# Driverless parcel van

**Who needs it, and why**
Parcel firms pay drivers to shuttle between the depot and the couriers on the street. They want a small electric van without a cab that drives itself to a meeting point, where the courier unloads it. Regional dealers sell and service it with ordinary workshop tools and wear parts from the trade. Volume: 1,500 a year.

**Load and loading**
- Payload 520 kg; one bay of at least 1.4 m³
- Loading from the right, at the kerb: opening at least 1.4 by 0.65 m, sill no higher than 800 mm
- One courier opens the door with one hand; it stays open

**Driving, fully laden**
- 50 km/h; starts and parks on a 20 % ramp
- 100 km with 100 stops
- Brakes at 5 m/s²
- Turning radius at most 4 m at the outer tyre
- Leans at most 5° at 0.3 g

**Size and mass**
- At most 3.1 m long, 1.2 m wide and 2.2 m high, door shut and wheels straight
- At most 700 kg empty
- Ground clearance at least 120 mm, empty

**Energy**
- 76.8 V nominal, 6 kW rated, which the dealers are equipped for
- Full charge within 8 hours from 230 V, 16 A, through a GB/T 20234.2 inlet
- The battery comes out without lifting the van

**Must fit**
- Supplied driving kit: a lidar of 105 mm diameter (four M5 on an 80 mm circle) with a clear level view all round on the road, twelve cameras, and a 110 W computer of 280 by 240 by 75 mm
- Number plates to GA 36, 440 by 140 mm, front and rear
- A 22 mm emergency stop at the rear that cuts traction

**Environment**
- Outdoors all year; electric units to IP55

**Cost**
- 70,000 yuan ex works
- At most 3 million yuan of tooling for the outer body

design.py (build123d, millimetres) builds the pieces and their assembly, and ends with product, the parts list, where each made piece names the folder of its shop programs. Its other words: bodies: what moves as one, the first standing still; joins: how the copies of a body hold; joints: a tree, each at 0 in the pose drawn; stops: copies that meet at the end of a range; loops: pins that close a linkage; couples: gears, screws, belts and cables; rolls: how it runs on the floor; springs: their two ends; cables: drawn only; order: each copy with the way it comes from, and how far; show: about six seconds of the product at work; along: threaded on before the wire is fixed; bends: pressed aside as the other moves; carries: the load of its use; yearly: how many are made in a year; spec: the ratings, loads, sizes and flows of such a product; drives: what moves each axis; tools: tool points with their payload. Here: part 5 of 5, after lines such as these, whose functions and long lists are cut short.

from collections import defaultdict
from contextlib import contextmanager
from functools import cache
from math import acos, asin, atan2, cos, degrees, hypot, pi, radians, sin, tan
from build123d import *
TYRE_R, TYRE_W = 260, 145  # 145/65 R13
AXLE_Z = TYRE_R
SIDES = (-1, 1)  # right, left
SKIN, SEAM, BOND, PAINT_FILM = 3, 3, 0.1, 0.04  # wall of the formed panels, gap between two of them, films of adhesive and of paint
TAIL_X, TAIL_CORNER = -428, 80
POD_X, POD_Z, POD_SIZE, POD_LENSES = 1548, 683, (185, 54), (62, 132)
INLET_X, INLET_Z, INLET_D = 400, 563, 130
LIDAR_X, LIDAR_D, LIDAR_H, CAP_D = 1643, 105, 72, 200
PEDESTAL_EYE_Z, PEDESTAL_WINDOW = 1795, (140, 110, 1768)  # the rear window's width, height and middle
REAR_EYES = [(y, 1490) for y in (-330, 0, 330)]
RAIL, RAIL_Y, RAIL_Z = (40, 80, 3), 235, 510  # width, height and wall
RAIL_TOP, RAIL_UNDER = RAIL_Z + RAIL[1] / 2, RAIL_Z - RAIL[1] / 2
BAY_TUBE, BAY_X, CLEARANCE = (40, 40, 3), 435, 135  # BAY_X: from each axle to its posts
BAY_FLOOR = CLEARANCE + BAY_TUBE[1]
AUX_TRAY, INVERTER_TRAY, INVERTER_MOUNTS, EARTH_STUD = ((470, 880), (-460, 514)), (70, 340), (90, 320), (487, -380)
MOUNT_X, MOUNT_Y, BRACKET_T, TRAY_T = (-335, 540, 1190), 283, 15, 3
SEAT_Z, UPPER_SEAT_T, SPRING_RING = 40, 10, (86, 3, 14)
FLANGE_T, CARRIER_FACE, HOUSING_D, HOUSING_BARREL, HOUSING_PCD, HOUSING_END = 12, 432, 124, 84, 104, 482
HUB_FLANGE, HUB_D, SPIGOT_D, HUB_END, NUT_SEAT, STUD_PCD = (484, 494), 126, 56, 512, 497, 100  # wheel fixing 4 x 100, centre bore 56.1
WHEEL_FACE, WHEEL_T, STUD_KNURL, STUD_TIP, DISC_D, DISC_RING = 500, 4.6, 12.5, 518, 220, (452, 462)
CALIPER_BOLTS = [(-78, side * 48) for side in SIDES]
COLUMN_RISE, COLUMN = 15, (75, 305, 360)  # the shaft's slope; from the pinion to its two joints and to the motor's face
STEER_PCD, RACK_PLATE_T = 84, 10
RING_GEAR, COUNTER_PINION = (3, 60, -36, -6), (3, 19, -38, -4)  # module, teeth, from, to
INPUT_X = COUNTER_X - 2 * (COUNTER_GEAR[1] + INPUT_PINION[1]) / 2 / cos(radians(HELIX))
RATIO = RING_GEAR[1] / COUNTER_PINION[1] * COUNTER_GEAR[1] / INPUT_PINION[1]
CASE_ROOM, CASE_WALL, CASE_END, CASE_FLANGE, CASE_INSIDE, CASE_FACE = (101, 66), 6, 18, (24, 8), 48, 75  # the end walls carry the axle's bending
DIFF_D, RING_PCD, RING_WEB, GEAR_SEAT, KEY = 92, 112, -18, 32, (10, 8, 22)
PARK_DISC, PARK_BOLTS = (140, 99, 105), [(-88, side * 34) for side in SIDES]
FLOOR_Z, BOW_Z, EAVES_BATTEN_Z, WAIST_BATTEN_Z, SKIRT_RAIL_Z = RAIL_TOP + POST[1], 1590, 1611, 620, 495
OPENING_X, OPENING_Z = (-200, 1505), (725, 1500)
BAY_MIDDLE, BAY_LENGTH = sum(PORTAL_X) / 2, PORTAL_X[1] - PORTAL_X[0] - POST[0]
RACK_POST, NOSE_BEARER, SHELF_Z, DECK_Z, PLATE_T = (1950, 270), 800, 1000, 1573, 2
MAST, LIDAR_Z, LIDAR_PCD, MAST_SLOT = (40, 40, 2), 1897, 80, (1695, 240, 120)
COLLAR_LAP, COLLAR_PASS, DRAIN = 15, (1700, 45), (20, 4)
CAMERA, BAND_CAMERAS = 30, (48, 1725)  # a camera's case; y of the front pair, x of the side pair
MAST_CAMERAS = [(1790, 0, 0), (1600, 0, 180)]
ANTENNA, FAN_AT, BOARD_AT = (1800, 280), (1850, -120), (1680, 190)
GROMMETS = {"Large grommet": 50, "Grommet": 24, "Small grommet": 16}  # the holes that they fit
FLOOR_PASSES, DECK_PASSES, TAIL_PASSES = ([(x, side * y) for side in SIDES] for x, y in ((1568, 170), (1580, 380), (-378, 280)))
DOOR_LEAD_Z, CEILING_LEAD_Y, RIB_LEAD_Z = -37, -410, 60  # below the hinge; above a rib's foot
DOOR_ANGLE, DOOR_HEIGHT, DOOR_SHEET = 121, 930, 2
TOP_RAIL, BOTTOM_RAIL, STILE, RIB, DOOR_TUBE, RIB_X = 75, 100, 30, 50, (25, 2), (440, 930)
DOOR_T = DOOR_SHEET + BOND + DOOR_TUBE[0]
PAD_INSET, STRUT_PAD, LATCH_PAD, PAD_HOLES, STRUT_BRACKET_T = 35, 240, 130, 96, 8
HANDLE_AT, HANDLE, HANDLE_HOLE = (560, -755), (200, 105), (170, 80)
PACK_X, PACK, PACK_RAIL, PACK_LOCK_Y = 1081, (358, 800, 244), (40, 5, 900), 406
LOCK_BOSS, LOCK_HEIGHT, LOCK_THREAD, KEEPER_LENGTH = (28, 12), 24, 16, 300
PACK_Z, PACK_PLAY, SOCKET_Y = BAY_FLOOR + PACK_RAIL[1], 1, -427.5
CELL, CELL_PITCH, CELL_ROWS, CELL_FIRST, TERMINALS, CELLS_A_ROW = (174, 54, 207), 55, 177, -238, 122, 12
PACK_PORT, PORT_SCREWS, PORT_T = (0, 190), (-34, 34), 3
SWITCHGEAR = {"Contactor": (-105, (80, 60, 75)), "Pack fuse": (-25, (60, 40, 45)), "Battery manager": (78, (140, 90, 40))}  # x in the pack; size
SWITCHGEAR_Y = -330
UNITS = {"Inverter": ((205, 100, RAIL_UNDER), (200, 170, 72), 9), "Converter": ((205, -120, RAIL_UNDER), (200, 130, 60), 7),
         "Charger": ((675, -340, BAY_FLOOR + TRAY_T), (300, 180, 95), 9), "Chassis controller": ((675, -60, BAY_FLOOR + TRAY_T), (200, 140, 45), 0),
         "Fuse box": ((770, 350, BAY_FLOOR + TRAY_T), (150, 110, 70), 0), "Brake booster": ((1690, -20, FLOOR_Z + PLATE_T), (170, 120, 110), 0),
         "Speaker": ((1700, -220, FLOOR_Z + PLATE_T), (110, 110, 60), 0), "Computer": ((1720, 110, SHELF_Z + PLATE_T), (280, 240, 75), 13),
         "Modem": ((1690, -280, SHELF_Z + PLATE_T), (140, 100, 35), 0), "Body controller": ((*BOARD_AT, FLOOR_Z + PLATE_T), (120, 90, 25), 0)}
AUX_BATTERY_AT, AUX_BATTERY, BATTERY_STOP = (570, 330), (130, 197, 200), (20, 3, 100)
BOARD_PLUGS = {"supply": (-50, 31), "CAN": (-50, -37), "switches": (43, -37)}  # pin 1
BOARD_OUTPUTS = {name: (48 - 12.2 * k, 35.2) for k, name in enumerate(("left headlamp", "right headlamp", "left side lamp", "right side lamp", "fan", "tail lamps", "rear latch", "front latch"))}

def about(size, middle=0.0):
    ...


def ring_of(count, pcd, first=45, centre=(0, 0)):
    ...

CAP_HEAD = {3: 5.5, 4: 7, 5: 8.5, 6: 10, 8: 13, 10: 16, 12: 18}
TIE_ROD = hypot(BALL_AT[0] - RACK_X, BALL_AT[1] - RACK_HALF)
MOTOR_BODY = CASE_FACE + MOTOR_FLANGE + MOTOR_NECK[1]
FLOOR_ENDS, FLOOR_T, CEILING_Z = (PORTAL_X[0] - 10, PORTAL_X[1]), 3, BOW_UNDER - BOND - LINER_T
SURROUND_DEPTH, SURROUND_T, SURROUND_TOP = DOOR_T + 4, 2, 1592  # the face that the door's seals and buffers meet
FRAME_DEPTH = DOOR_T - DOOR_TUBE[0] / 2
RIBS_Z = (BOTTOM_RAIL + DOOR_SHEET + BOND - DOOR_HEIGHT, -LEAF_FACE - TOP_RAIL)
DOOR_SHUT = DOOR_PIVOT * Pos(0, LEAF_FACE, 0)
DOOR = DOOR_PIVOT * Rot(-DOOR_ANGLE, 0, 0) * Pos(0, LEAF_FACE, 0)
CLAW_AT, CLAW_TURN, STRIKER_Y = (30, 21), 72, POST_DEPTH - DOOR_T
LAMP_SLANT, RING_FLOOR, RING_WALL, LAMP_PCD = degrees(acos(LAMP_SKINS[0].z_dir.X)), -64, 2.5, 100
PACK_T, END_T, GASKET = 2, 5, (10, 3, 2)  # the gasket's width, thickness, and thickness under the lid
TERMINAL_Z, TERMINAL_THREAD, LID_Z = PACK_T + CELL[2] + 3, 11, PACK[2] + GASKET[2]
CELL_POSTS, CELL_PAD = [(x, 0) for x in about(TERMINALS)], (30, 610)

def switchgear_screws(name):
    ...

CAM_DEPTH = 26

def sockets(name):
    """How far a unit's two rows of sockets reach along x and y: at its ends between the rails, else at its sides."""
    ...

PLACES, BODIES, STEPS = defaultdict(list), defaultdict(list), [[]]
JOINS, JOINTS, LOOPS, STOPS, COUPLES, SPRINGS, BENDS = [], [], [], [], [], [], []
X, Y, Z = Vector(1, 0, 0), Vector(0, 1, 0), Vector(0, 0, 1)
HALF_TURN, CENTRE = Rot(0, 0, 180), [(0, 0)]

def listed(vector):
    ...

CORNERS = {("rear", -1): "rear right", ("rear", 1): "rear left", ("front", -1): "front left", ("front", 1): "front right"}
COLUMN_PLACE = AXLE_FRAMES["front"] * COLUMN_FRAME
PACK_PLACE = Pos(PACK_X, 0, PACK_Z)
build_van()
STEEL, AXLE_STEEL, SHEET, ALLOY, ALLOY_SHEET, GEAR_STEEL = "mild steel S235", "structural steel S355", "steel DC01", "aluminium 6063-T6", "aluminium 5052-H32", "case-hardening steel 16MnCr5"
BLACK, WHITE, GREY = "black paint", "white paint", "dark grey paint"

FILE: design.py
MADE = [
    (STEEL, BLACK, "Rail, Bumper beam, Cross member, Bay post, Bay beam, Bay rail, Frame lug, Upper spring seat, Spring ring, Body bracket, Aux tray, Battery stop, Inverter tray, Pack rail, Lock boss, Pack keeper, "
                   "Socket bracket, Steering bracket, Link eye, Lower link, Upper link, Axle lug, Spring saddle, Kingpin eye, Rack plate, Outer flange, Park bracket, Pack handle, Stabiliser post, Stabiliser pad"),
    (AXLE_STEEL, BLACK, "Front beam, Axle tube, Inner flange"),
    (STEEL, WHITE, "Bearer, Nose bearer, Post, Portal bow, Roof bow, Long rail, Liner rail, Wall post, Batten, Rear batten, Eaves batten, Hinge batten, Hanger, Skirt rail, Rack post, Jamb plate, "
                   "Mast, Mast stay, Lidar seat, Camera shelf, Strut bracket, Bulkhead rail"),
    (SHEET, WHITE, "Sill, Front jamb, Rear jamb, Header, Nose floor, Shelf, Sensor deck, Floor bracket, Shelf bracket, Band bracket, Lamp bracket, Roof rib, Tail rail"),
    (SHEET, BLACK, "Skirt bracket, Battery strap, Pack tray, Pack plate, Pack divider, Pack lid"),
    (ALLOY, WHITE, "Door top rail, Door bottom rail, Door stile, Door rib, Strut pad, Latch pad"),
    (ALLOY_SHEET, WHITE, "Door skin, Left wall, Long cover, Short cover"),
    (ALLOY_SHEET, GREY, "Floor, Ceiling, Left liner, Right liner, End liner, Bulkhead, Service cover"),
    (ALLOY_SHEET, BLACK, "Arch liner, Hatch stiffener, Mast collar"),
    ("ABS", "white plastic", "Nose side right, Nose side left, Brow, Front bumper, Side panel right, Side panel left, Skirt, Hatch, Rear corner right, Rear corner left, Rear panel, Rear bumper, Roof, Roof cap, Pedestal"),
    ("ABS", "black plastic", "Front panel, Bumper strip, Nose carrier, Roof band, Rear band"),
    ("ASA", "white plastic", "Lidar cap"),
    ("ASA", "light grey plastic", "Lamp ring"),
    ("cast steel", BLACK, "Knuckle"),
    ("aluminium A356", "aluminium", "Gear case"),  # heat-treated to T6
    ("steel C45", "zinc steel", "Bearing housing, Hub, Hub washer, Stub shaft, Park disc"),
    ("alloy steel 42CrMo4", "steel", "Half shaft"),
    ("alloy steel 42CrMo4", BLACK, "Stabiliser"),
    (GEAR_STEEL, "steel", "Ring gear, Counter shaft, Counter gear, Input shaft, Kingpin"),
    ("spring steel", BLACK, "Coil spring"),
    ("copper", "copper", "Busbar"),
]
pieces = {name: {"folder": name.lower().replace(" ", "_"), "material": material, "finish": finish} for material, finish, names in MADE for name in names.split(", ")}
STANDARDS = {"Cap screw": "ISO4762", "Button screw": "ISO7380", "Hex bolt": "ISO4017", "Set screw": "ISO4026", "Lock nut": "ISO10511", "Tapping screw": "TAPPING"}
for name in PLACES:
    kind, _, size = name.rpartition(" ")
    if kind in STANDARDS:
        pieces[name] = {"bought": f"{STANDARDS[kind]} {size}"}
pieces.update({"Wheel nut": {"bought": "DIN1587 M12", "finish": "black paint"}, "Jam nut": {"bought": "ISO4035 M12"}, "Case dowel": {"bought": "ISO2338 8x16"}})
pieces.update({f"{name} {ring} ring": {"bought": size} for name, size in (("Counter bearing", "BEARING 6205"), ("Input bearing", "BEARING 6204")) for ring in ("inner", "outer")})
COARSE = {3: 0.5, 4: 0.7, 5: 0.8, 6: 1, 8: 1.25, 10: 1.5, 12: 1.75, 16: 2}


def thread(d, start, end, male=False, pitch=None):
    return {"male": male, "d": d, "pitch": pitch or COARSE[d], "from": listed(start), "to": listed(end)}


def tapped(d, spots, start, end, frame=Pos(), **more):
    return [thread(d, (frame * Pos(*spot, start)).position, (frame * Pos(*spot, end)).position, **more) for spot in spots]


def bought(what, *parts):
    """A unit as it is sold, and its pieces: name, material, finish, grams, threads."""
    for name, material, finish, grams, *threads in parts:
        pieces[name] = {"bought": what, "material": material, "finish": finish, "grams": grams, **({"threads": sum(threads, [])} if threads else {})}


bought("bonded rubber bush 12 x 32 x 40", ("Bush rubber", "rubber NR", "black rubber", 24), ("Bush sleeve", "steel", "zinc steel", 50))
bought("twin-tube damper, eye to eye, 255 to 355, with bushes", ("Damper body", "steel", BLACK, 850), ("Damper rod", "steel", "chrome", 330), ("Damper sleeve", "steel", "zinc steel", 50))
bought("clip-on bump packer for a 12 damper rod, 30 x 15", ("Damper packer", "acetal (POM)", "black plastic", 10))
bought("stabiliser D-bush for a 30 bar, 50 x 40, slit", ("Stabiliser bush", "rubber NR", "black rubber", 75))
bought("stabiliser D-bush for a 30 bar, 50 x 40, PTFE-lined", ("Slide bush", "rubber NR", "black rubber", 75))
bought("clamp block for a stabiliser D-bush 50 x 40, holes 11 at 88", ("Stabiliser clamp", "aluminium A380", BLACK, 200))
bought("hollow rubber spring and bump stop 70 x 148, with M10 stud", ("Bump stop", "rubber NR", "black rubber", 430, tapped(10, CENTRE, 0, UPPER_SEAT_T, male=True)))
bought("double-row wheel bearing 40 x 72 x 37, sealed", ("Wheel bearing inner ring", "bearing steel", "steel", 190), ("Wheel bearing outer ring", "bearing steel", "steel", 370))
bought("ball bearing 6008, 40 x 68 x 15", ("Differential bearing inner ring", "bearing steel", "steel", 65), ("Differential bearing outer ring", "bearing steel", "steel", 125))
bought("bore circlip DIN 472 72 x 2.5, groove 75 x 2.65", ("Circlip", "spring steel", "blackened steel", 18))
pieces["Circlip"]["flexible"] = True
bought("serrated flange nut M16, class 8, zinc plated, DIN 6923", ("Hub nut", "steel, class 8", "zinc steel", 52, tapped(16, CENTRE, 0, 16)))
bought("press-in wheel stud M12 x 34, knurled 12.5, class 10.9", ("Wheel stud", "steel, class 10.9", "zinc steel", 34, tapped(12, CENTRE, HUB_FLANGE[1] + 2, STUD_TIP, male=True)))
bought("snap-in dust cap 44", ("Hub cap", "PA6", "black plastic", 9))
bought("brake disc 220 x 10, 4 x 100", ("Brake disc", "cast iron", "steel", 2900))
bought("hydraulic brake caliper, piston 38, with pads and wheel speed sensor", ("Caliper", "ductile iron", "zinc steel", 1900, tapped(10, CALIPER_BOLTS, CARRIER_FACE, DISC_RING[0] - 4)))
bought("steel wheel 13 x 4.5 J, 4 x 100, with tyre 145/65 R13", ("Wheel", "steel", BLACK, 5200), ("Tyre", "rubber NR", "black rubber", 4900))
bought("oil-filled bronze collar bush, bore 20, outside 26, 25 long", ("King bush", "sintered bronze", "bronze", 42))
bought("rack and pinion steering gear, 144 travel, sealed, with tie rods", ("Rack housing", "aluminium A380", "aluminium", 900), ("Rack", "steel C45", "steel", 1300), ("Pinion", "steel", "steel", 190),
       ("Tie rod", "steel", "zinc steel", 190, tapped(12, CENTRE, TIE_ROD - 74, TIE_ROD - 31, male=True)))
bought("female rod end M12, right-hand, bore 12, 19 kN", ("Rod end", "zinc steel", "zinc steel", 90, tapped(12, CENTRE, -50, -28)), ("Rod end ball", "bearing steel", "chrome", 26))
bought("steering shaft with two universal joints and slip joint, bores 16 with 14 splines", ("Yoke", "steel", "blackened steel", 90, tapped(6, [(0, 27)], 8, 13, Rot(-90, 0, 0))), ("Cross", "steel", "steel", 40),
       ("Slip tube", "steel", "blackened steel", 330), ("Slip shaft", "steel", "blackened steel", 310))
bought("steering gear motor 12 V 360 W, worm 18:1, with driver and angle sensor", ("Steering motor", "aluminium A380", "aluminium", 4200, tapped(8, ring_of(4, STEER_PCD), COLUMN[2], COLUMN[2] + 16)),
       ("Steering output", "steel", "steel", 550))
bought("bevel differential gearbox, 800 N m, 26 splines", ("Differential", "ductile iron", "steel", 3300, tapped(8, ring_of(6, RING_PCD, 0), RING_GEAR[3], RING_GEAR[3] + 11)), ("Side gear", "steel", "steel", 420))
bought("permanent-magnet motor 72 V 6 kW, 28 N m, 85 peak, with resolver", ("Motor stator", "aluminium A380", "aluminium", 13000), ("Motor rotor", "steel", "steel", 6200))
bought("electric parking brake caliper 12 V 60 W", ("Park caliper", "aluminium A380", BLACK, 1500, tapped(10, PARK_BOLTS, CASE_FACE + FLANGE_T, CASE_FACE + FLANGE_T + 18)))
bought("rotary shaft seal 30 x 47 x 7, type AS, nbr", ("Axle seal", "rubber", "black rubber", 16))
bought("rotary shaft seal 20 x 35 x 7, type AS, nbr", ("Input seal", "rubber", "black rubber", 10))
bought("screw plug DIN908 M12x1.5, steel, hexagon socket 6", ("Case plug", "steel", "zinc steel", 14, tapped(12, CENTRE, 0, -12, male=True, pitch=1.5)))
bought("breather plug M12x1.5, brass, hexagon 17", ("Breather plug", "brass", "brass", 24, tapped(12, CENTRE, 0, -12, male=True, pitch=1.5)))
bought("parallel key DIN6885 A 10 x 8 x 22, steel C45", ("Key", "steel C45", "steel", 12))
bought("butt hinge 80 x 56, stainless", ("Fixed leaf", "stainless steel 304", "stainless steel", 70), ("Moving leaf", "stainless steel 304", "stainless steel", 55))
bought("gas spring 10/22, stroke 305, length 764, 350 N, end damping, ball sockets", ("Strut tube", "mild steel S235", BLACK, 380), ("Strut rod", "steel C35", "blackened steel", 260),
       ("Ball stud", "zinc steel", "zinc steel", 14, tapped(8, CENTRE, -11, -19, male=True)))
bought("rotary latch with gear motor 12 V 24 W, switch and manual release", ("Latch case", "steel", WHITE, 330), ("Latch claw", "steel", "zinc steel", 20))
bought("striker bolt 10 x 28, M8", ("Striker", "steel", "zinc steel", 24, tapped(8, CENTRE, 0, -9, male=True)))
bought("recessed door handle 200 x 105 with release switch 12 V", ("Door handle", "PA6", "black plastic", 190))
bought("self-adhesive rubber buffer 36", ("Buffer", "rubber EPDM", "black rubber", 4))
bought("self-adhesive rubber buffer 20", ("Small buffer", "rubber EPDM", "black rubber", 1))
bought("self-adhesive EPDM foam seal 14 x 6, cut to 788", ("Side seal", "foam", "black rubber", 12))
bought("self-adhesive EPDM foam seal 14 x 6, cut to 1828", ("Top seal", "foam", "black rubber", 28))
bought("cam lock 19 x 18, cam 36, keyed alike", ("Hatch lock", "zinc die-cast", "chrome", 20, tapped(19, CENTRE, 0, -18, male=True, pitch=1)), ("Hatch plug", "zinc die-cast", "chrome", 25, tapped(4, CENTRE, -CAM_DEPTH - 1.8, 9 - CAM_DEPTH)),
       ("Hatch cam", "zinc steel", "zinc steel", 10), ("Hatch nut", "zinc steel", "zinc steel", 3, tapped(19, CENTRE, -SKIN, -SKIN - 3, pitch=1)))
bought("index plunger M12, pin 8, travel 13, with rest position", ("Lock body", "zinc steel", "zinc steel", 35, tapped(12, CENTRE, 0, -LOCK_THREAD, male=True)), ("Lock pin", "steel", "black plastic", 30))
bought("emergency stop switch, IP65, 22 mm, 2 NC, 12 V 6 A", ("Stop button body", "PA6", "yellow plastic", 42, tapped(22, CENTRE, -1.5, -14, male=True, pitch=1.5)), ("Stop button head", "PA6", "red plastic", 14),
       ("Stop button seal", "rubber EPDM", "black rubber", 1), ("Stop button nut", "PA6", "grey plastic", 4, tapped(22, CENTRE, -SKIN, -SKIN - 6, pitch=1.5)))
bought("LED headlamp 144, 12 V 20 W", ("Headlamp", "aluminium A380", "chrome", 620, tapped(5, ring_of(3, LAMP_PCD, 0), RING_FLOOR + RING_WALL, RING_FLOOR + RING_WALL + 11)), ("Headlamp lens", "PC", "clear", 45))
bought("LED side indicator 12 V 3 W, self-adhesive", ("Side lamp", "ABS", "black plastic", 70), ("Amber lens", "acrylic", "orange plastic", 5), ("Clear lens", "acrylic", "dark grey plastic", 8))
bought("LED tail, stop and indicator lamp 12 V 6 W, self-adhesive", ("Tail lamp", "acrylic", "red plastic", 130))
bought("fisheye camera with hood, GMSL, 12 V 2 W, self-adhesive", ("Camera pod", "PA6", "black plastic", 70))
bought("camera 2 MP, GMSL, 12 V 2 W", ("Camera", "aluminium", BLACK, 55, tapped(5, CENTRE, 0, 9)))
bought("lidar, 360 degrees, 32 beams, 12 V 18 W", ("Lidar", "aluminium", "#16204a paint", 900, tapped(5, ring_of(4, LIDAR_PCD), 0, 10), tapped(4, ring_of(3, 60), LIDAR_H + 3, LIDAR_H - 6)))
bought("GNSS and 5G antenna, active, 5 V", ("Antenna", "ASA", "black plastic", 160, tapped(5, CENTRE, 0, 9)))
bought("charging inlet GB/T 20234.2, 230 V 16 A, with cap", ("Charge inlet", "PA6", "black plastic", 280))
bought("number plate 440 x 140, GA 36", ("Number plate", "aluminium", "#2fbf71 paint", 250))
bought("LiFePO4 prismatic cell 3.2 V 230 Ah, terminals M6", ("Cell", "aluminium", "blue plastic", 4150, tapped(6, CELL_POSTS, TERMINAL_Z - PACK_T, TERMINAL_Z - PACK_T - TERMINAL_THREAD)))
bought("self-adhesive foam strip 30 wide, 55 thick before it is squeezed, cut to 610", ("Cell pad", "foam", "black rubber", 100))
bought("self-adhesive EPDM foam seal 10 x 3, cut to 2276", ("Pack gasket", "foam", "black rubber", 14))
for name, what, grams in (("Contactor", "main contactor 200 A, coil 12 V 4 W, with precharge", 480), ("Pack fuse", "fuse 250 A 150 V in holder", 190),
                          ("Battery manager", "battery management unit 24S with protection and thermistors, 12 V 3 W", 380)):
    bought(what, (name, "PA6", "black plastic", grams, tapped(5, [(u - SWITCHGEAR[name][0], 0) for u, _ in switchgear_screws(name)], 0, 10)))
bought("blind-mate battery plug 250 A with signal pins", ("Pack plug", "PA6", "orange plastic", 160))
bought("blind-mate battery socket 250 A with signal pins", ("Pack socket", "PA6", "orange plastic", 210))
bought("pressure relief vent with membrane, flange 90 x 50", ("Pack vent", "PA6", "black plastic", 60))
for name, hole in GROMMETS.items():
    bought(f"rubber grommet for a {hole} hole in 2 mm sheet", (name, "rubber EPDM", "black rubber", round(hole / 10)))
for name, what, grams in (("Inverter", "motor inverter 72 V, 100 A, 260 A peak", 3600), ("Converter", "DC/DC converter 72 V to 13.8 V 1200 W", 2200), ("Charger", "on-board charger 230 V to 87 V 3300 W, with input fuse", 5200),
                          ("Chassis controller", "vehicle control unit 12 V 6 W, CAN", 900), ("Fuse box", "fuse and relay box 12 V 120 A", 800), ("Brake booster", "electro-hydraulic brake booster 12 V 300 W with reservoir", 5400),
                          ("Speaker", "pedestrian warning speaker 12 V 15 W", 500), ("Computer", "driving computer 12 V 110 W, 12 GMSL inputs", 4600), ("Modem", "5G modem with GNSS and IMU 12 V 8 W", 480),
                          ("Body controller", "body control unit 12 V 20 A, CAN, 8 outputs, 3 inputs, IP67, with sealed plugs", 300)):
    bought(what, (name, "aluminium A380", "aluminium" if UNITS[name][2] else BLACK, grams))
bought("sealed lead-acid battery 12 V 45 Ah", ("Aux battery", "PP", "black plastic", 12000))
bought("fan 80 x 25, 12 V 3 W", ("Fan", "PBT", "black plastic", 85))
bought("finger guard for an 80 fan", ("Fan guard", "PA6", "black plastic", 11))

PAYLOAD, MOTOR_TORQUE, GEAR_LOSS, TOP_SPEED = 520, (28, 85), 0.96, 50  # kg; N m rated and peak; km/h
DRIVES = [{"joint": "differential", "by": ["Motor stator-1", "Motor rotor-1"], "rated": round(MOTOR_TORQUE[0] * RATIO * GEAR_LOSS), "peak": round(MOTOR_TORQUE[1] * RATIO * GEAR_LOSS),
           "speed": round(degrees(TOP_SPEED / 3.6 * 1000 / TYRE_R)), "brake": True},
          {"joint": "steering", "by": ["Steering motor-1", "Steering output-1"], "rated": 45, "peak": 65, "speed": 450},
          *({"joint": f"{word} latch", "by": [f"Latch case-{k}", f"Latch claw-{k}"], "rated": 2, "peak": 4, "speed": 240} for k, word in enumerate(("rear", "front"), 1))]

# ================================================================ Cables
# Rail 76.8 V: 24 cells in series, fuse 250 A, contactor, pack plug. It feeds the inverter (100 A, 260 A peak, 2 x 50 mm2) and, through the inverter's fused outlet,
#   the converter (16 A). The charger (38 A) joins it at the pack's socket; the inlet brings it 230 V 16 A with earth, and earths the frame at a stud of its own.
# Rail 13.8 V: the converter (87 A) and the 45 Ah battery meet in the fuse box. Fuses: steering motor 60 A, brake booster 40 A, body controller 20 A,
#   chassis controller 15 A, computer 15 A, stop circuit 3 A. Each cable holds its feed and its return.
# Traction motor: three phases and the resolver's lead from the inverter. Parking brake: an output of the chassis controller.
# Steering motor: its own driver and angle sensor, on CAN. Calipers: a hose from the booster, with the wheel sensor's lead clipped to it.
# Stop button: its contacts lie between the fuse box and the contactor's coil, and so cut the traction supply.
# Body controller: outputs for lamps, latches and fan; inputs for the handle's switch and the latches' switches. The chassis controller switches the stop lamps and rear indicators.
# Computer: a coaxial lead with power to each of the twelve cameras; lidar, modem and speaker on their own leads.
CABLES, to = [], dict
ORANGE, RED, BEND = "orange rubber", "red rubber", 3.3  # BEND: radius, in diameters
UNDER_RAILS, BESIDE_RAIL, ON_TRAY = 450, RAIL_Y + 33, BAY_FLOOR + TRAY_T + 14


def cable(d, corners, body="frame", finish="black rubber", loop=None):
    """Clipped to a body along these corners. loop: another body and its corners; between the two it hangs free."""
    stations = []
    for holder, run in filter(None, [(body, corners), loop]):
        points = [Vector(p) for p in run]
        ways = [(b - a).normalized() for a, b in zip(points, points[1:])]
        stations.append((holder, points[0], ways[0]))
        for corner, a, b in zip(points[1:], ways, ways[1:]):
            reach = BEND * d * tan(radians(a.get_angle(b)) / 2)
            stations += [(holder, corner - a * reach, a), (holder, corner + b * reach, b)]
        stations.append((holder, points[-1], ways[-1]))
    CABLES.append({"d": d, "finish": finish, "through": [[holder, listed(point), listed(way)] for holder, point, way in stations]})


def steps(start, *moves):
    """Corners from a start: each move sets some of x, y and z anew."""
    corners = [dict(zip("xyz", start))]
    for move in moves:
        corners.append(corners[-1] | move)
    return [tuple(corner.values()) for corner in corners]


def socket(name, side, offset=0, rise=0):
    """A place in one of a unit's two rows of sockets."""
    (x, y, z), (length, width) = UNITS[name][0], sockets(name)
    return (x + side * length / 2, y + offset, z + 21 + rise) if z == RAIL_UNDER else (x + offset, y + side * width / 2, z + 21 + rise)


def into(name, side, offset=0, rise=0):
    """The moves that end in a socket at a unit's side."""
    x, y, z = socket(name, side, offset, rise)
    return to(x=x, z=z), to(y=y)


def spot(name, k=0, x=0, y=0, z=0):
    return tuple((PLACES[name][k] * Pos(x, y, z)).position)


def wire_pack():
    """Laminated copper straps, 5 thick: string, fuse, contactor, plug, and back through the battery manager's shunt."""
    post = lambda name, side: (SWITCHGEAR[name][0] + side * SWITCHGEAR[name][1][0] / 4, SWITCHGEAR_Y, PACK_T + SWITCHGEAR[name][1][2] + 10)
    strap = lambda d, *run, **more: cable(d, [(PACK_PLACE * Pos(p)).position for p in steps(*run)], "pack", **more)
    end, inner = -PACK[1] / 2 + END_T, (CELL_ROWS - TERMINALS) / 2
    for side, name, towards, outlet in ((-1, "Pack fuse", 1, "Contactor"), (1, "Battery manager", -1, "Battery manager")):
        x, y, z = post(name, towards)
        strap(5, (side * inner, CELL_FIRST - CAP_HEAD[6] / 2, TERMINAL_Z + 2.5), to(y=-275), to(x=x, y=y), to(z=z), finish=ORANGE)
        strap(5, post(outlet, side), to(z=PACK_PORT[1]), to(x=side * 9, y=end + 35), to(y=end), finish=ORANGE)
    strap(5, post("Pack fuse", -1), to(z=115), to(x=post("Contactor", 1)[0]), to(z=post("Contactor", 1)[2]), finish=ORANGE)
    manager, (length, width, height) = SWITCHGEAR["Battery manager"]
    strap(4, (manager, SWITCHGEAR_Y - 30, PACK_T + height), to(z=PACK_PORT[1] - 12), to(x=0), to(y=end))  # CAN and the coil's feed
    strap(3, (manager - 20, SWITCHGEAR_Y + 35, PACK_T + height), to(z=105), to(x=SWITCHGEAR["Contactor"][0]), to(y=SWITCHGEAR_Y + 12), to(z=PACK_T + SWITCHGEAR["Contactor"][1][2]))
    for side in SIDES:  # sense leads and thermistors
        strap(4, (manager + 20 + side * 6, SWITCHGEAR_Y + 35, PACK_T + height), to(z=TERMINAL_Z + 12), to(x=side * CELL_ROWS / 2, y=CELL_FIRST), to(y=CELL_FIRST + CELL_PITCH * (CELLS_A_ROW - 1)), to(z=TERMINAL_Z - 3))


def pack_pin(dx, dz):
    return (PACK_X + dx, SOCKET_Y - 16, PACK_Z + PACK_PORT[1] + dz)


def wire_power():
    tray_end, member = INVERTER_TRAY[1] + 5, BAY_X - 5  # between the two, cables dip under the cross member
    for k in range(2):
        x, y, z = socket("Inverter", 1, -15 + 15 * k)
        cable(12, steps(pack_pin(18 * k - 9, 8), to(y=-486 - 15 * k), to(x=860 - 15 * k), to(y=-185 - 15 * k, z=UNDER_RAILS), to(x=535 - 15 * k), to(y=socket("Inverter", 1, -15 * k)[1]),
                        to(x=member), to(x=tray_end, z=z), to(x=x)), finish=ORANGE)
        x, y, z = socket("Fuse box", -1, -30 + 11 * k, -7)
        cable(9, steps(socket("Converter", 1, -5 - 14 * k), to(x=tray_end), to(x=member, z=UNDER_RAILS - 20), to(x=490 + 11 * k), to(z=ON_TRAY), to(y=130 - 11 * k), to(x=x), to(y=y)), finish=("black rubber", RED)[k])
        post = (AUX_BATTERY_AT[0] + AUX_BATTERY[0] / 2 - 22, AUX_BATTERY_AT[1] + about(AUX_BATTERY[1] - 44)[k], BAY_FLOOR + TRAY_T + AUX_BATTERY[2] + 22)
        x, y, z = socket("Fuse box", 1, 20 - 45 * k)
        cable(8, steps(post, to(x=x), to(y=y + 50), to(z=z), to(y=y)), finish=("black rubber", RED)[k])
    x, y, z = socket("Converter", 1, 20)
    cable(9, steps(socket("Inverter", 1, -40), to(x=x + 45), to(y=y), to(x=x)), finish=ORANGE)
    x, y, z = pack_pin(-9, -10)
    cable(10, steps(socket("Charger", -1, 45, 6), to(y=-484), to(z=z), to(x=x), to(y=y)), finish=ORANGE)
    cable(12, steps(socket("Charger", -1, -35, 6), to(y=-484), to(z=330), to(x=INLET_X, y=-440, z=400), to(z=INLET_Z - 18), to(y=spot("Charge inlet", z=-29)[1])), finish=ORANGE)
    x, y = EARTH_STUD
    cable(4, steps((x, y - CAP_HEAD[5] / 2, BAY_FLOOR + TRAY_T + 2.5), to(y=-425), to(z=330), to(x=INLET_X + 20, y=-450, z=400), to(z=INLET_Z - 6), to(y=spot("Charge inlet", z=-29)[1])), finish="green rubber")
    for k, d in enumerate((11, 11, 11, 6)):  # the phases and the resolver reach the axle in a rolling loop
        box = (INPUT_X - 35, MOTOR_BODY + 48 + 18 * k, AXLE_Z + 88)
        cable(d, steps(socket("Inverter", -1, -42 + 14 * k), to(x=-40), to(x=-115, z=UNDER_RAILS), to(x=-175), to(x=-235, y=box[1]), to(x=-280)), finish=ORANGE if d > 6 else "black rubber",
              loop=("rear axle", steps(box, to(x=-290))[::-1]))


def rearward(side, lane, z):
    """Out under the rail, and back along its outside."""
    return to(x=478 + 8 * lane), to(y=side * BESIDE_RAIL), to(x=380, z=z)


BOARD_TOP = FLOOR_Z + PLATE_T + UNITS["Body controller"][1][2]


def on_board(name):
    x, y = (BOARD_PLUGS | BOARD_OUTPUTS)[name]
    return BOARD_AT[0] + x, BOARD_AT[1] + y, BOARD_TOP


def wire_chassis():
    (right_x, right_y), (pass_x, _), (deck_x, deck_y), (tail_x, tail_y) = *FLOOR_PASSES, DECK_PASSES[1], TAIL_PASSES[1]
    from_fuse = lambda k, lane: (socket("Fuse box", -1, 12 * k - 30, 7), to(y=lane), to(z=UNDER_RAILS))
    into_steering = lambda x: [(COLUMN_PLACE * Pos(x, y, COLUMN[2] + 42)).position for y in (-62, -10)]
    into_board = lambda name: (to(x=1597, y=on_board(name)[1], z=BOARD_TOP + 23), to(x=on_board(name)[0]), to(z=BOARD_TOP))
    cable(10, steps(*from_fuse(5, 204), to(x=1400), to(y=-98), to(x=1910)) + into_steering(105), finish=RED)
    cable(9, steps(*from_fuse(4, 192), to(x=1480), to(x=pass_x + 8, y=180), to(z=690), to(y=90), to(x=1670), *into("Brake booster", 1, -20)), finish=RED)
    cable(6, steps(*from_fuse(3, 182), to(x=pass_x - 8), to(z=BOARD_TOP + 23), *into_board("supply")), finish=RED)
    cable(7, steps(*from_fuse(2, 168), to(x=pass_x - 8), to(z=720), to(x=deck_x - 8, y=deck_y, z=900), to(z=1075), to(x=1655, y=280), *into("Computer", 1, -65)), finish=RED)
    cable(6, steps(socket("Fuse box", -1, 10, -7), to(y=70), *into("Chassis controller", 1, 40, -7)), finish=RED)
    # CAN: from the chassis controller to steering, inverter, pack and booster, and on to the body controller and the computer
    cable(5, steps(socket("Chassis controller", -1, 40), to(y=-172), to(z=UNDER_RAILS - 15), to(x=1380), to(y=-85, x=1460), to(x=1900)) + into_steering(130))
    x, y, z = socket("Inverter", 1, 35)
    cable(5, steps(socket("Chassis controller", 1, -30, 7), to(y=y), to(z=UNDER_RAILS), to(x=BAY_X - 5), to(x=INVERTER_TRAY[1] + 5, z=z), to(x=x)))
    x, y, z = pack_pin(6, -12)
    cable(5, steps(socket("Chassis controller", -1, 25), to(y=-200), to(z=300), to(x=880), to(y=-500), to(x=950, z=z - 15), to(x=x), to(y=-470, z=z), to(y=y)))
    cable(5, steps(socket("Chassis controller", 1, 20, 7), to(y=155), to(z=UNDER_RAILS), to(x=pass_x + 4), to(z=670), to(y=80), to(x=1695), *into("Brake booster", 1, 5)))
    cable(4, steps(socket("Brake booster", 1, 25), to(y=72), to(z=645), to(x=1597), *into_board("CAN")))
    cable(5, steps(socket("Brake booster", 1, 36), to(y=80), to(z=720), to(x=deck_x + 8, y=deck_y, z=900), to(z=1065), to(x=1665, y=280), *into("Computer", 1, -55)))
    # Brakes
    park = Vector(spot("Park caliper", 0, -74, 0, PARK_DISC[2] + 85))
    cable(6, steps(socket("Chassis controller", -1, -30), to(y=-165), to(z=UNDER_RAILS - 35), *rearward(-1, 0, 515), to(x=park.X), to(z=440)), loop=("rear axle", [park - Y * 30, park]))
    for k, ((axle, _), corner) in enumerate(CORNERS.items()):
        piston = Vector(spot("Caliper", k, -98, 0, DISC_RING[0] - 46))
        side = 1 if piston.Y > 0 else -1
        down = socket("Brake booster", -1, 9 * k - 35, 10 - 6 * k), to(y=-118 - 8 * k), to(x=1620), to(x=right_x + 9 * k - 13, y=right_y + 6, z=625), to(z=(462, 520)[k // 2] - 9 * (k % 2))
        run = (to(x=1500, y=side * 142), *rearward(side, 1, 490)) if axle == "rear" else (to(x=1700, y=side * 195),)
        cable(6, steps(*down, *run, to(x=piston.X), to(z=430)), loop=(f"{corner} knuckle" if axle == "front" else "rear axle", [piston - Y * side * 55, piston]))
    # Stop lamps and rear indicators
    for k, side in enumerate(SIDES):
        x, y, z = spot("Tail lamp", k)
        cable(3, steps(socket("Chassis controller", side, -45), to(y=side * 185), to(z=UNDER_RAILS - 45), *rearward(side, 5, 522), to(x=tail_x - 4), to(x=tail_x - 2, y=side * (tail_y + 6.5), z=650),
                       to(z=750), to(y=y + side * 3, z=z - 2), to(x=x)))
    # Stop circuit
    x, _, z = spot("Stop button body", z=-47)
    up_to_button = lambda side: (*rearward(side, 2, 530), to(x=tail_x + 10), to(x=tail_x + 3, y=side * tail_y, z=650), to(z=z - 60), to(x=x + 26, y=side * 4, z=z), to(x=x))
    cable(4, steps(*from_fuse(1, 210), *up_to_button(1)), finish=RED)
    cable(4, steps(pack_pin(13, -5), to(y=-512), to(z=405), to(x=800), to(y=-290, z=UNDER_RAILS - 20), to(x=600), to(x=560, y=-225), *up_to_button(-1)), finish=RED)


def off_board(name, lane):
    """Up from a plug, and across to a lane over the unit."""
    return on_board(name), to(z=BOARD_TOP + 18), to(y=BOARD_AT[1] + lane)


def wire_body():
    for k, (side, word) in enumerate(zip(SIDES, ("right", "left"))):
        x, y, z = spot("Headlamp", k, z=RING_FLOOR + RING_WALL)
        cable(4, steps(*off_board(f"{word} headlamp", 1 + 5 * k), to(x=1995), to(y=y), to(z=z), to(x=x)))
        x, y, z = spot("Side lamp", k, POD_SIZE[0] / 2)
        cable(4, steps(*off_board(f"{word} side lamp", -9 + 5 * k), to(x=1885), to(y=side * 430), to(x=x, z=z), to(y=y)))
    cable(3, steps(*off_board("fan", -14), to(x=1895), to(y=FAN_AT[1]), to(z=900), to(x=FAN_AT[0], z=950), to(z=SHELF_Z + PLATE_T)))
    left, (tail_x, tail_y) = FLOOR_PASSES[1], TAIL_PASSES[1]
    for k, side in enumerate(SIDES):
        x, y, z = spot("Tail lamp", k)
        cable(4, steps(*off_board("tail lamps", -26 - 5 * k), to(x=left[0] + 14 - 8 * k), to(z=UNDER_RAILS + 12), *rearward(1, 3 + k, 505 + 8 * k), to(x=tail_x + 4), to(x=tail_x - 3, y=tail_y + side * 3, z=650),
                       to(z=740), to(y=y, z=z), to(x=x)))
    door = lambda run: [(DOOR * Pos(p)).position for p in run]
    foot, (right_x, right_y) = RIBS_Z[0] + RIB_LEAD_Z, DECK_PASSES[0]
    ends = [("rear latch", RIB_X[0] - 2, [to(x=OPENING_X[0] + PAD_INSET + 14)]), ("switches", RIB_X[0] + 2, [to(x=HANDLE_AT[0]), to(y=20)]), ("front latch", RIB_X[1], [to(x=OPENING_X[1] - PAD_INSET - 14)])]
    for k, (name, x, last) in enumerate(ends):
        header, inside = ((DOOR_SHUT * Pos(x, depth, DOOR_LEAD_Z)).position for depth in (SURROUND_DEPTH - 4, 80))
        cable(3.5, steps(*off_board(name, (8, -8, 3)[k]), to(x=1540 + 5 * k), to(y=right_y + 40, z=700), to(x=right_x - 10, y=right_y + 6 * k - 6, z=900), to(z=1614), to(x=x + 60, y=CEILING_LEAD_Y), to(x=x),
                         to(z=inside.Z), to(y=header.Y, z=header.Z)),
              loop=("door", door(steps((x, DOOR_T + 2, DOOR_LEAD_Z), to(y=FRAME_DEPTH), to(z=foot), to(y=DOOR_T + 13), *last))))


def wire_sensors():
    level, taken = DECK_Z + PLATE_T + CAMERA / 2, {side: 0 for side in SIDES}

    def from_computer(d, side, height, *moves):
        taken[side] += 1
        x, y, z = socket("Computer", side, 10 * taken[side] - 50)
        cable(d, steps((x, y, z), to(y=y + side * 30), to(z=height), *moves))

    def to_deck(side, k, *moves):
        x, y = ring_of(8, 26, centre=DECK_PASSES[side > 0])[k]
        from_computer(3.5, side, 1150 + 20 * k, to(x=x, y=y, z=1400), *moves)

    for k, side in enumerate(SIDES):
        x, y, z = spot("Camera", k, -12)
        to_deck(side, 0, to(z=level), to(x=1720, y=side * 100), to(x=1950, y=y), to(x=x))
        x, y, z = spot("Camera", k + 2, -12)
        to_deck(side, 7, to(z=level), to(x=x), to(y=y))
        to_deck(side, 6 - k * 5, to(z=level - 6), to(x=COLLAR_PASS[0], y=side * COLLAR_PASS[1]), to(z=PEDESTAL_EYE_Z), to(x=MAST_CAMERAS[k][0]), to(y=side * CAMERA / 2))
        x, y, z = spot("Camera pod", k)
        from_computer(3.5, side, z, to(x=x, y=side * 440), to(y=y))
    x, y, z = spot("Camera pod", 2)
    from_computer(3.5, -1, z, to(x=1900, y=y), to(x=x))
    for k, (y, z) in enumerate(REAR_EYES):
        side = -1 if y < 0 else 1
        tail_x, tail_y = TAIL_PASSES[side > 0]
        to_deck(side, 2 + k, to(z=1635), to(x=1450, y=tail_y + side * (4 * k - 6)), to(x=tail_x), to(z=z + 40), to(y=y, z=z), to(x=TAIL_X))
    from_computer(6, -1, 1200, to(x=LIDAR_X, y=0, z=1400), to(z=LIDAR_Z))
    from_computer(4, -1, 1070, to(x=DECK_PASSES[0][0] + 10, y=DECK_PASSES[0][1]), to(z=FLOOR_Z + PLATE_T + 21), to(x=UNITS["Speaker"][0][0], y=-330), to(y=socket("Speaker", -1)[1]))
    cable(5, steps(socket("Computer", -1, -60), to(y=-110), to(x=1690, y=-170, z=SHELF_Z + PLATE_T + 18), to(y=socket("Modem", 1)[1])))
    cable(3.5, steps(socket("Modem", -1, 0, -3), to(y=-375), to(z=1200), to(x=DECK_PASSES[0][0], y=DECK_PASSES[0][1], z=1400), to(z=level + 6), to(x=1690, y=-200), to(y=200), to(y=ANTENNA[1], z=level - 10), to(x=ANTENNA[0] - 45)))


for harness in (wire_pack, wire_power, wire_chassis, wire_body, wire_sensors):
    harness()


product = {
    "name": "Driverless parcel van",
    "yearly": 1500,
    "pieces": pieces,
    "bodies": {"frame": BODIES["frame"], **BODIES},
    "joins": JOINS,
    "joints": JOINTS,
    "loops": LOOPS,
    "stops": STOPS,
    "couples": COUPLES,
    "springs": SPRINGS,
    "bends": BENDS,
    "drives": DRIVES,
    "rolls": {"along": [1, 0, 0], "wheels": [[f"{corner} wheel", f"Tyre-{k}"] for k, corner in enumerate(CORNERS.values(), 1)], "driven_by": "rear right wheel"},
    "tools": [{"on": "Floor-1", "at": [BAY_MIDDLE, 0, FLOOR_Z + FLOOR_T], "payload_kg": PAYLOAD}],
    "carries": [{"on": ["Floor-1"], "newtons": round(PAYLOAD * 9.81)}],
    "cables": CABLES,
    "order": STEPS[0],
    "show": [{"move": {"door": DOOR_ANGLE}, "seconds": 1.2}, {"move": {"rear latch": -CLAW_TURN, "front latch": -CLAW_TURN}, "seconds": 0.3}, {"light": True, "seconds": 0.2},
             {"move": {"steering": 220}, "seconds": 0.6}, {"move": {"steering": -220}, "seconds": 0.9}, {"move": {"steering": 0}, "seconds": 0.5},
             {"move": {"differential": 360}, "seconds": 1.5}, {"move": {"rear latch": 0, "front latch": 0}, "seconds": 0.3}, {"move": {"door": 0}, "seconds": 1.2}],
    "spec": {"grams": 630000,
             "size": [2690, None, None], "volts": 76.8, "watts": 6000,
             "ip": 55},  # of the electric units and the pack; the nose is vented and drained, and the door's sill is a labyrinth
}
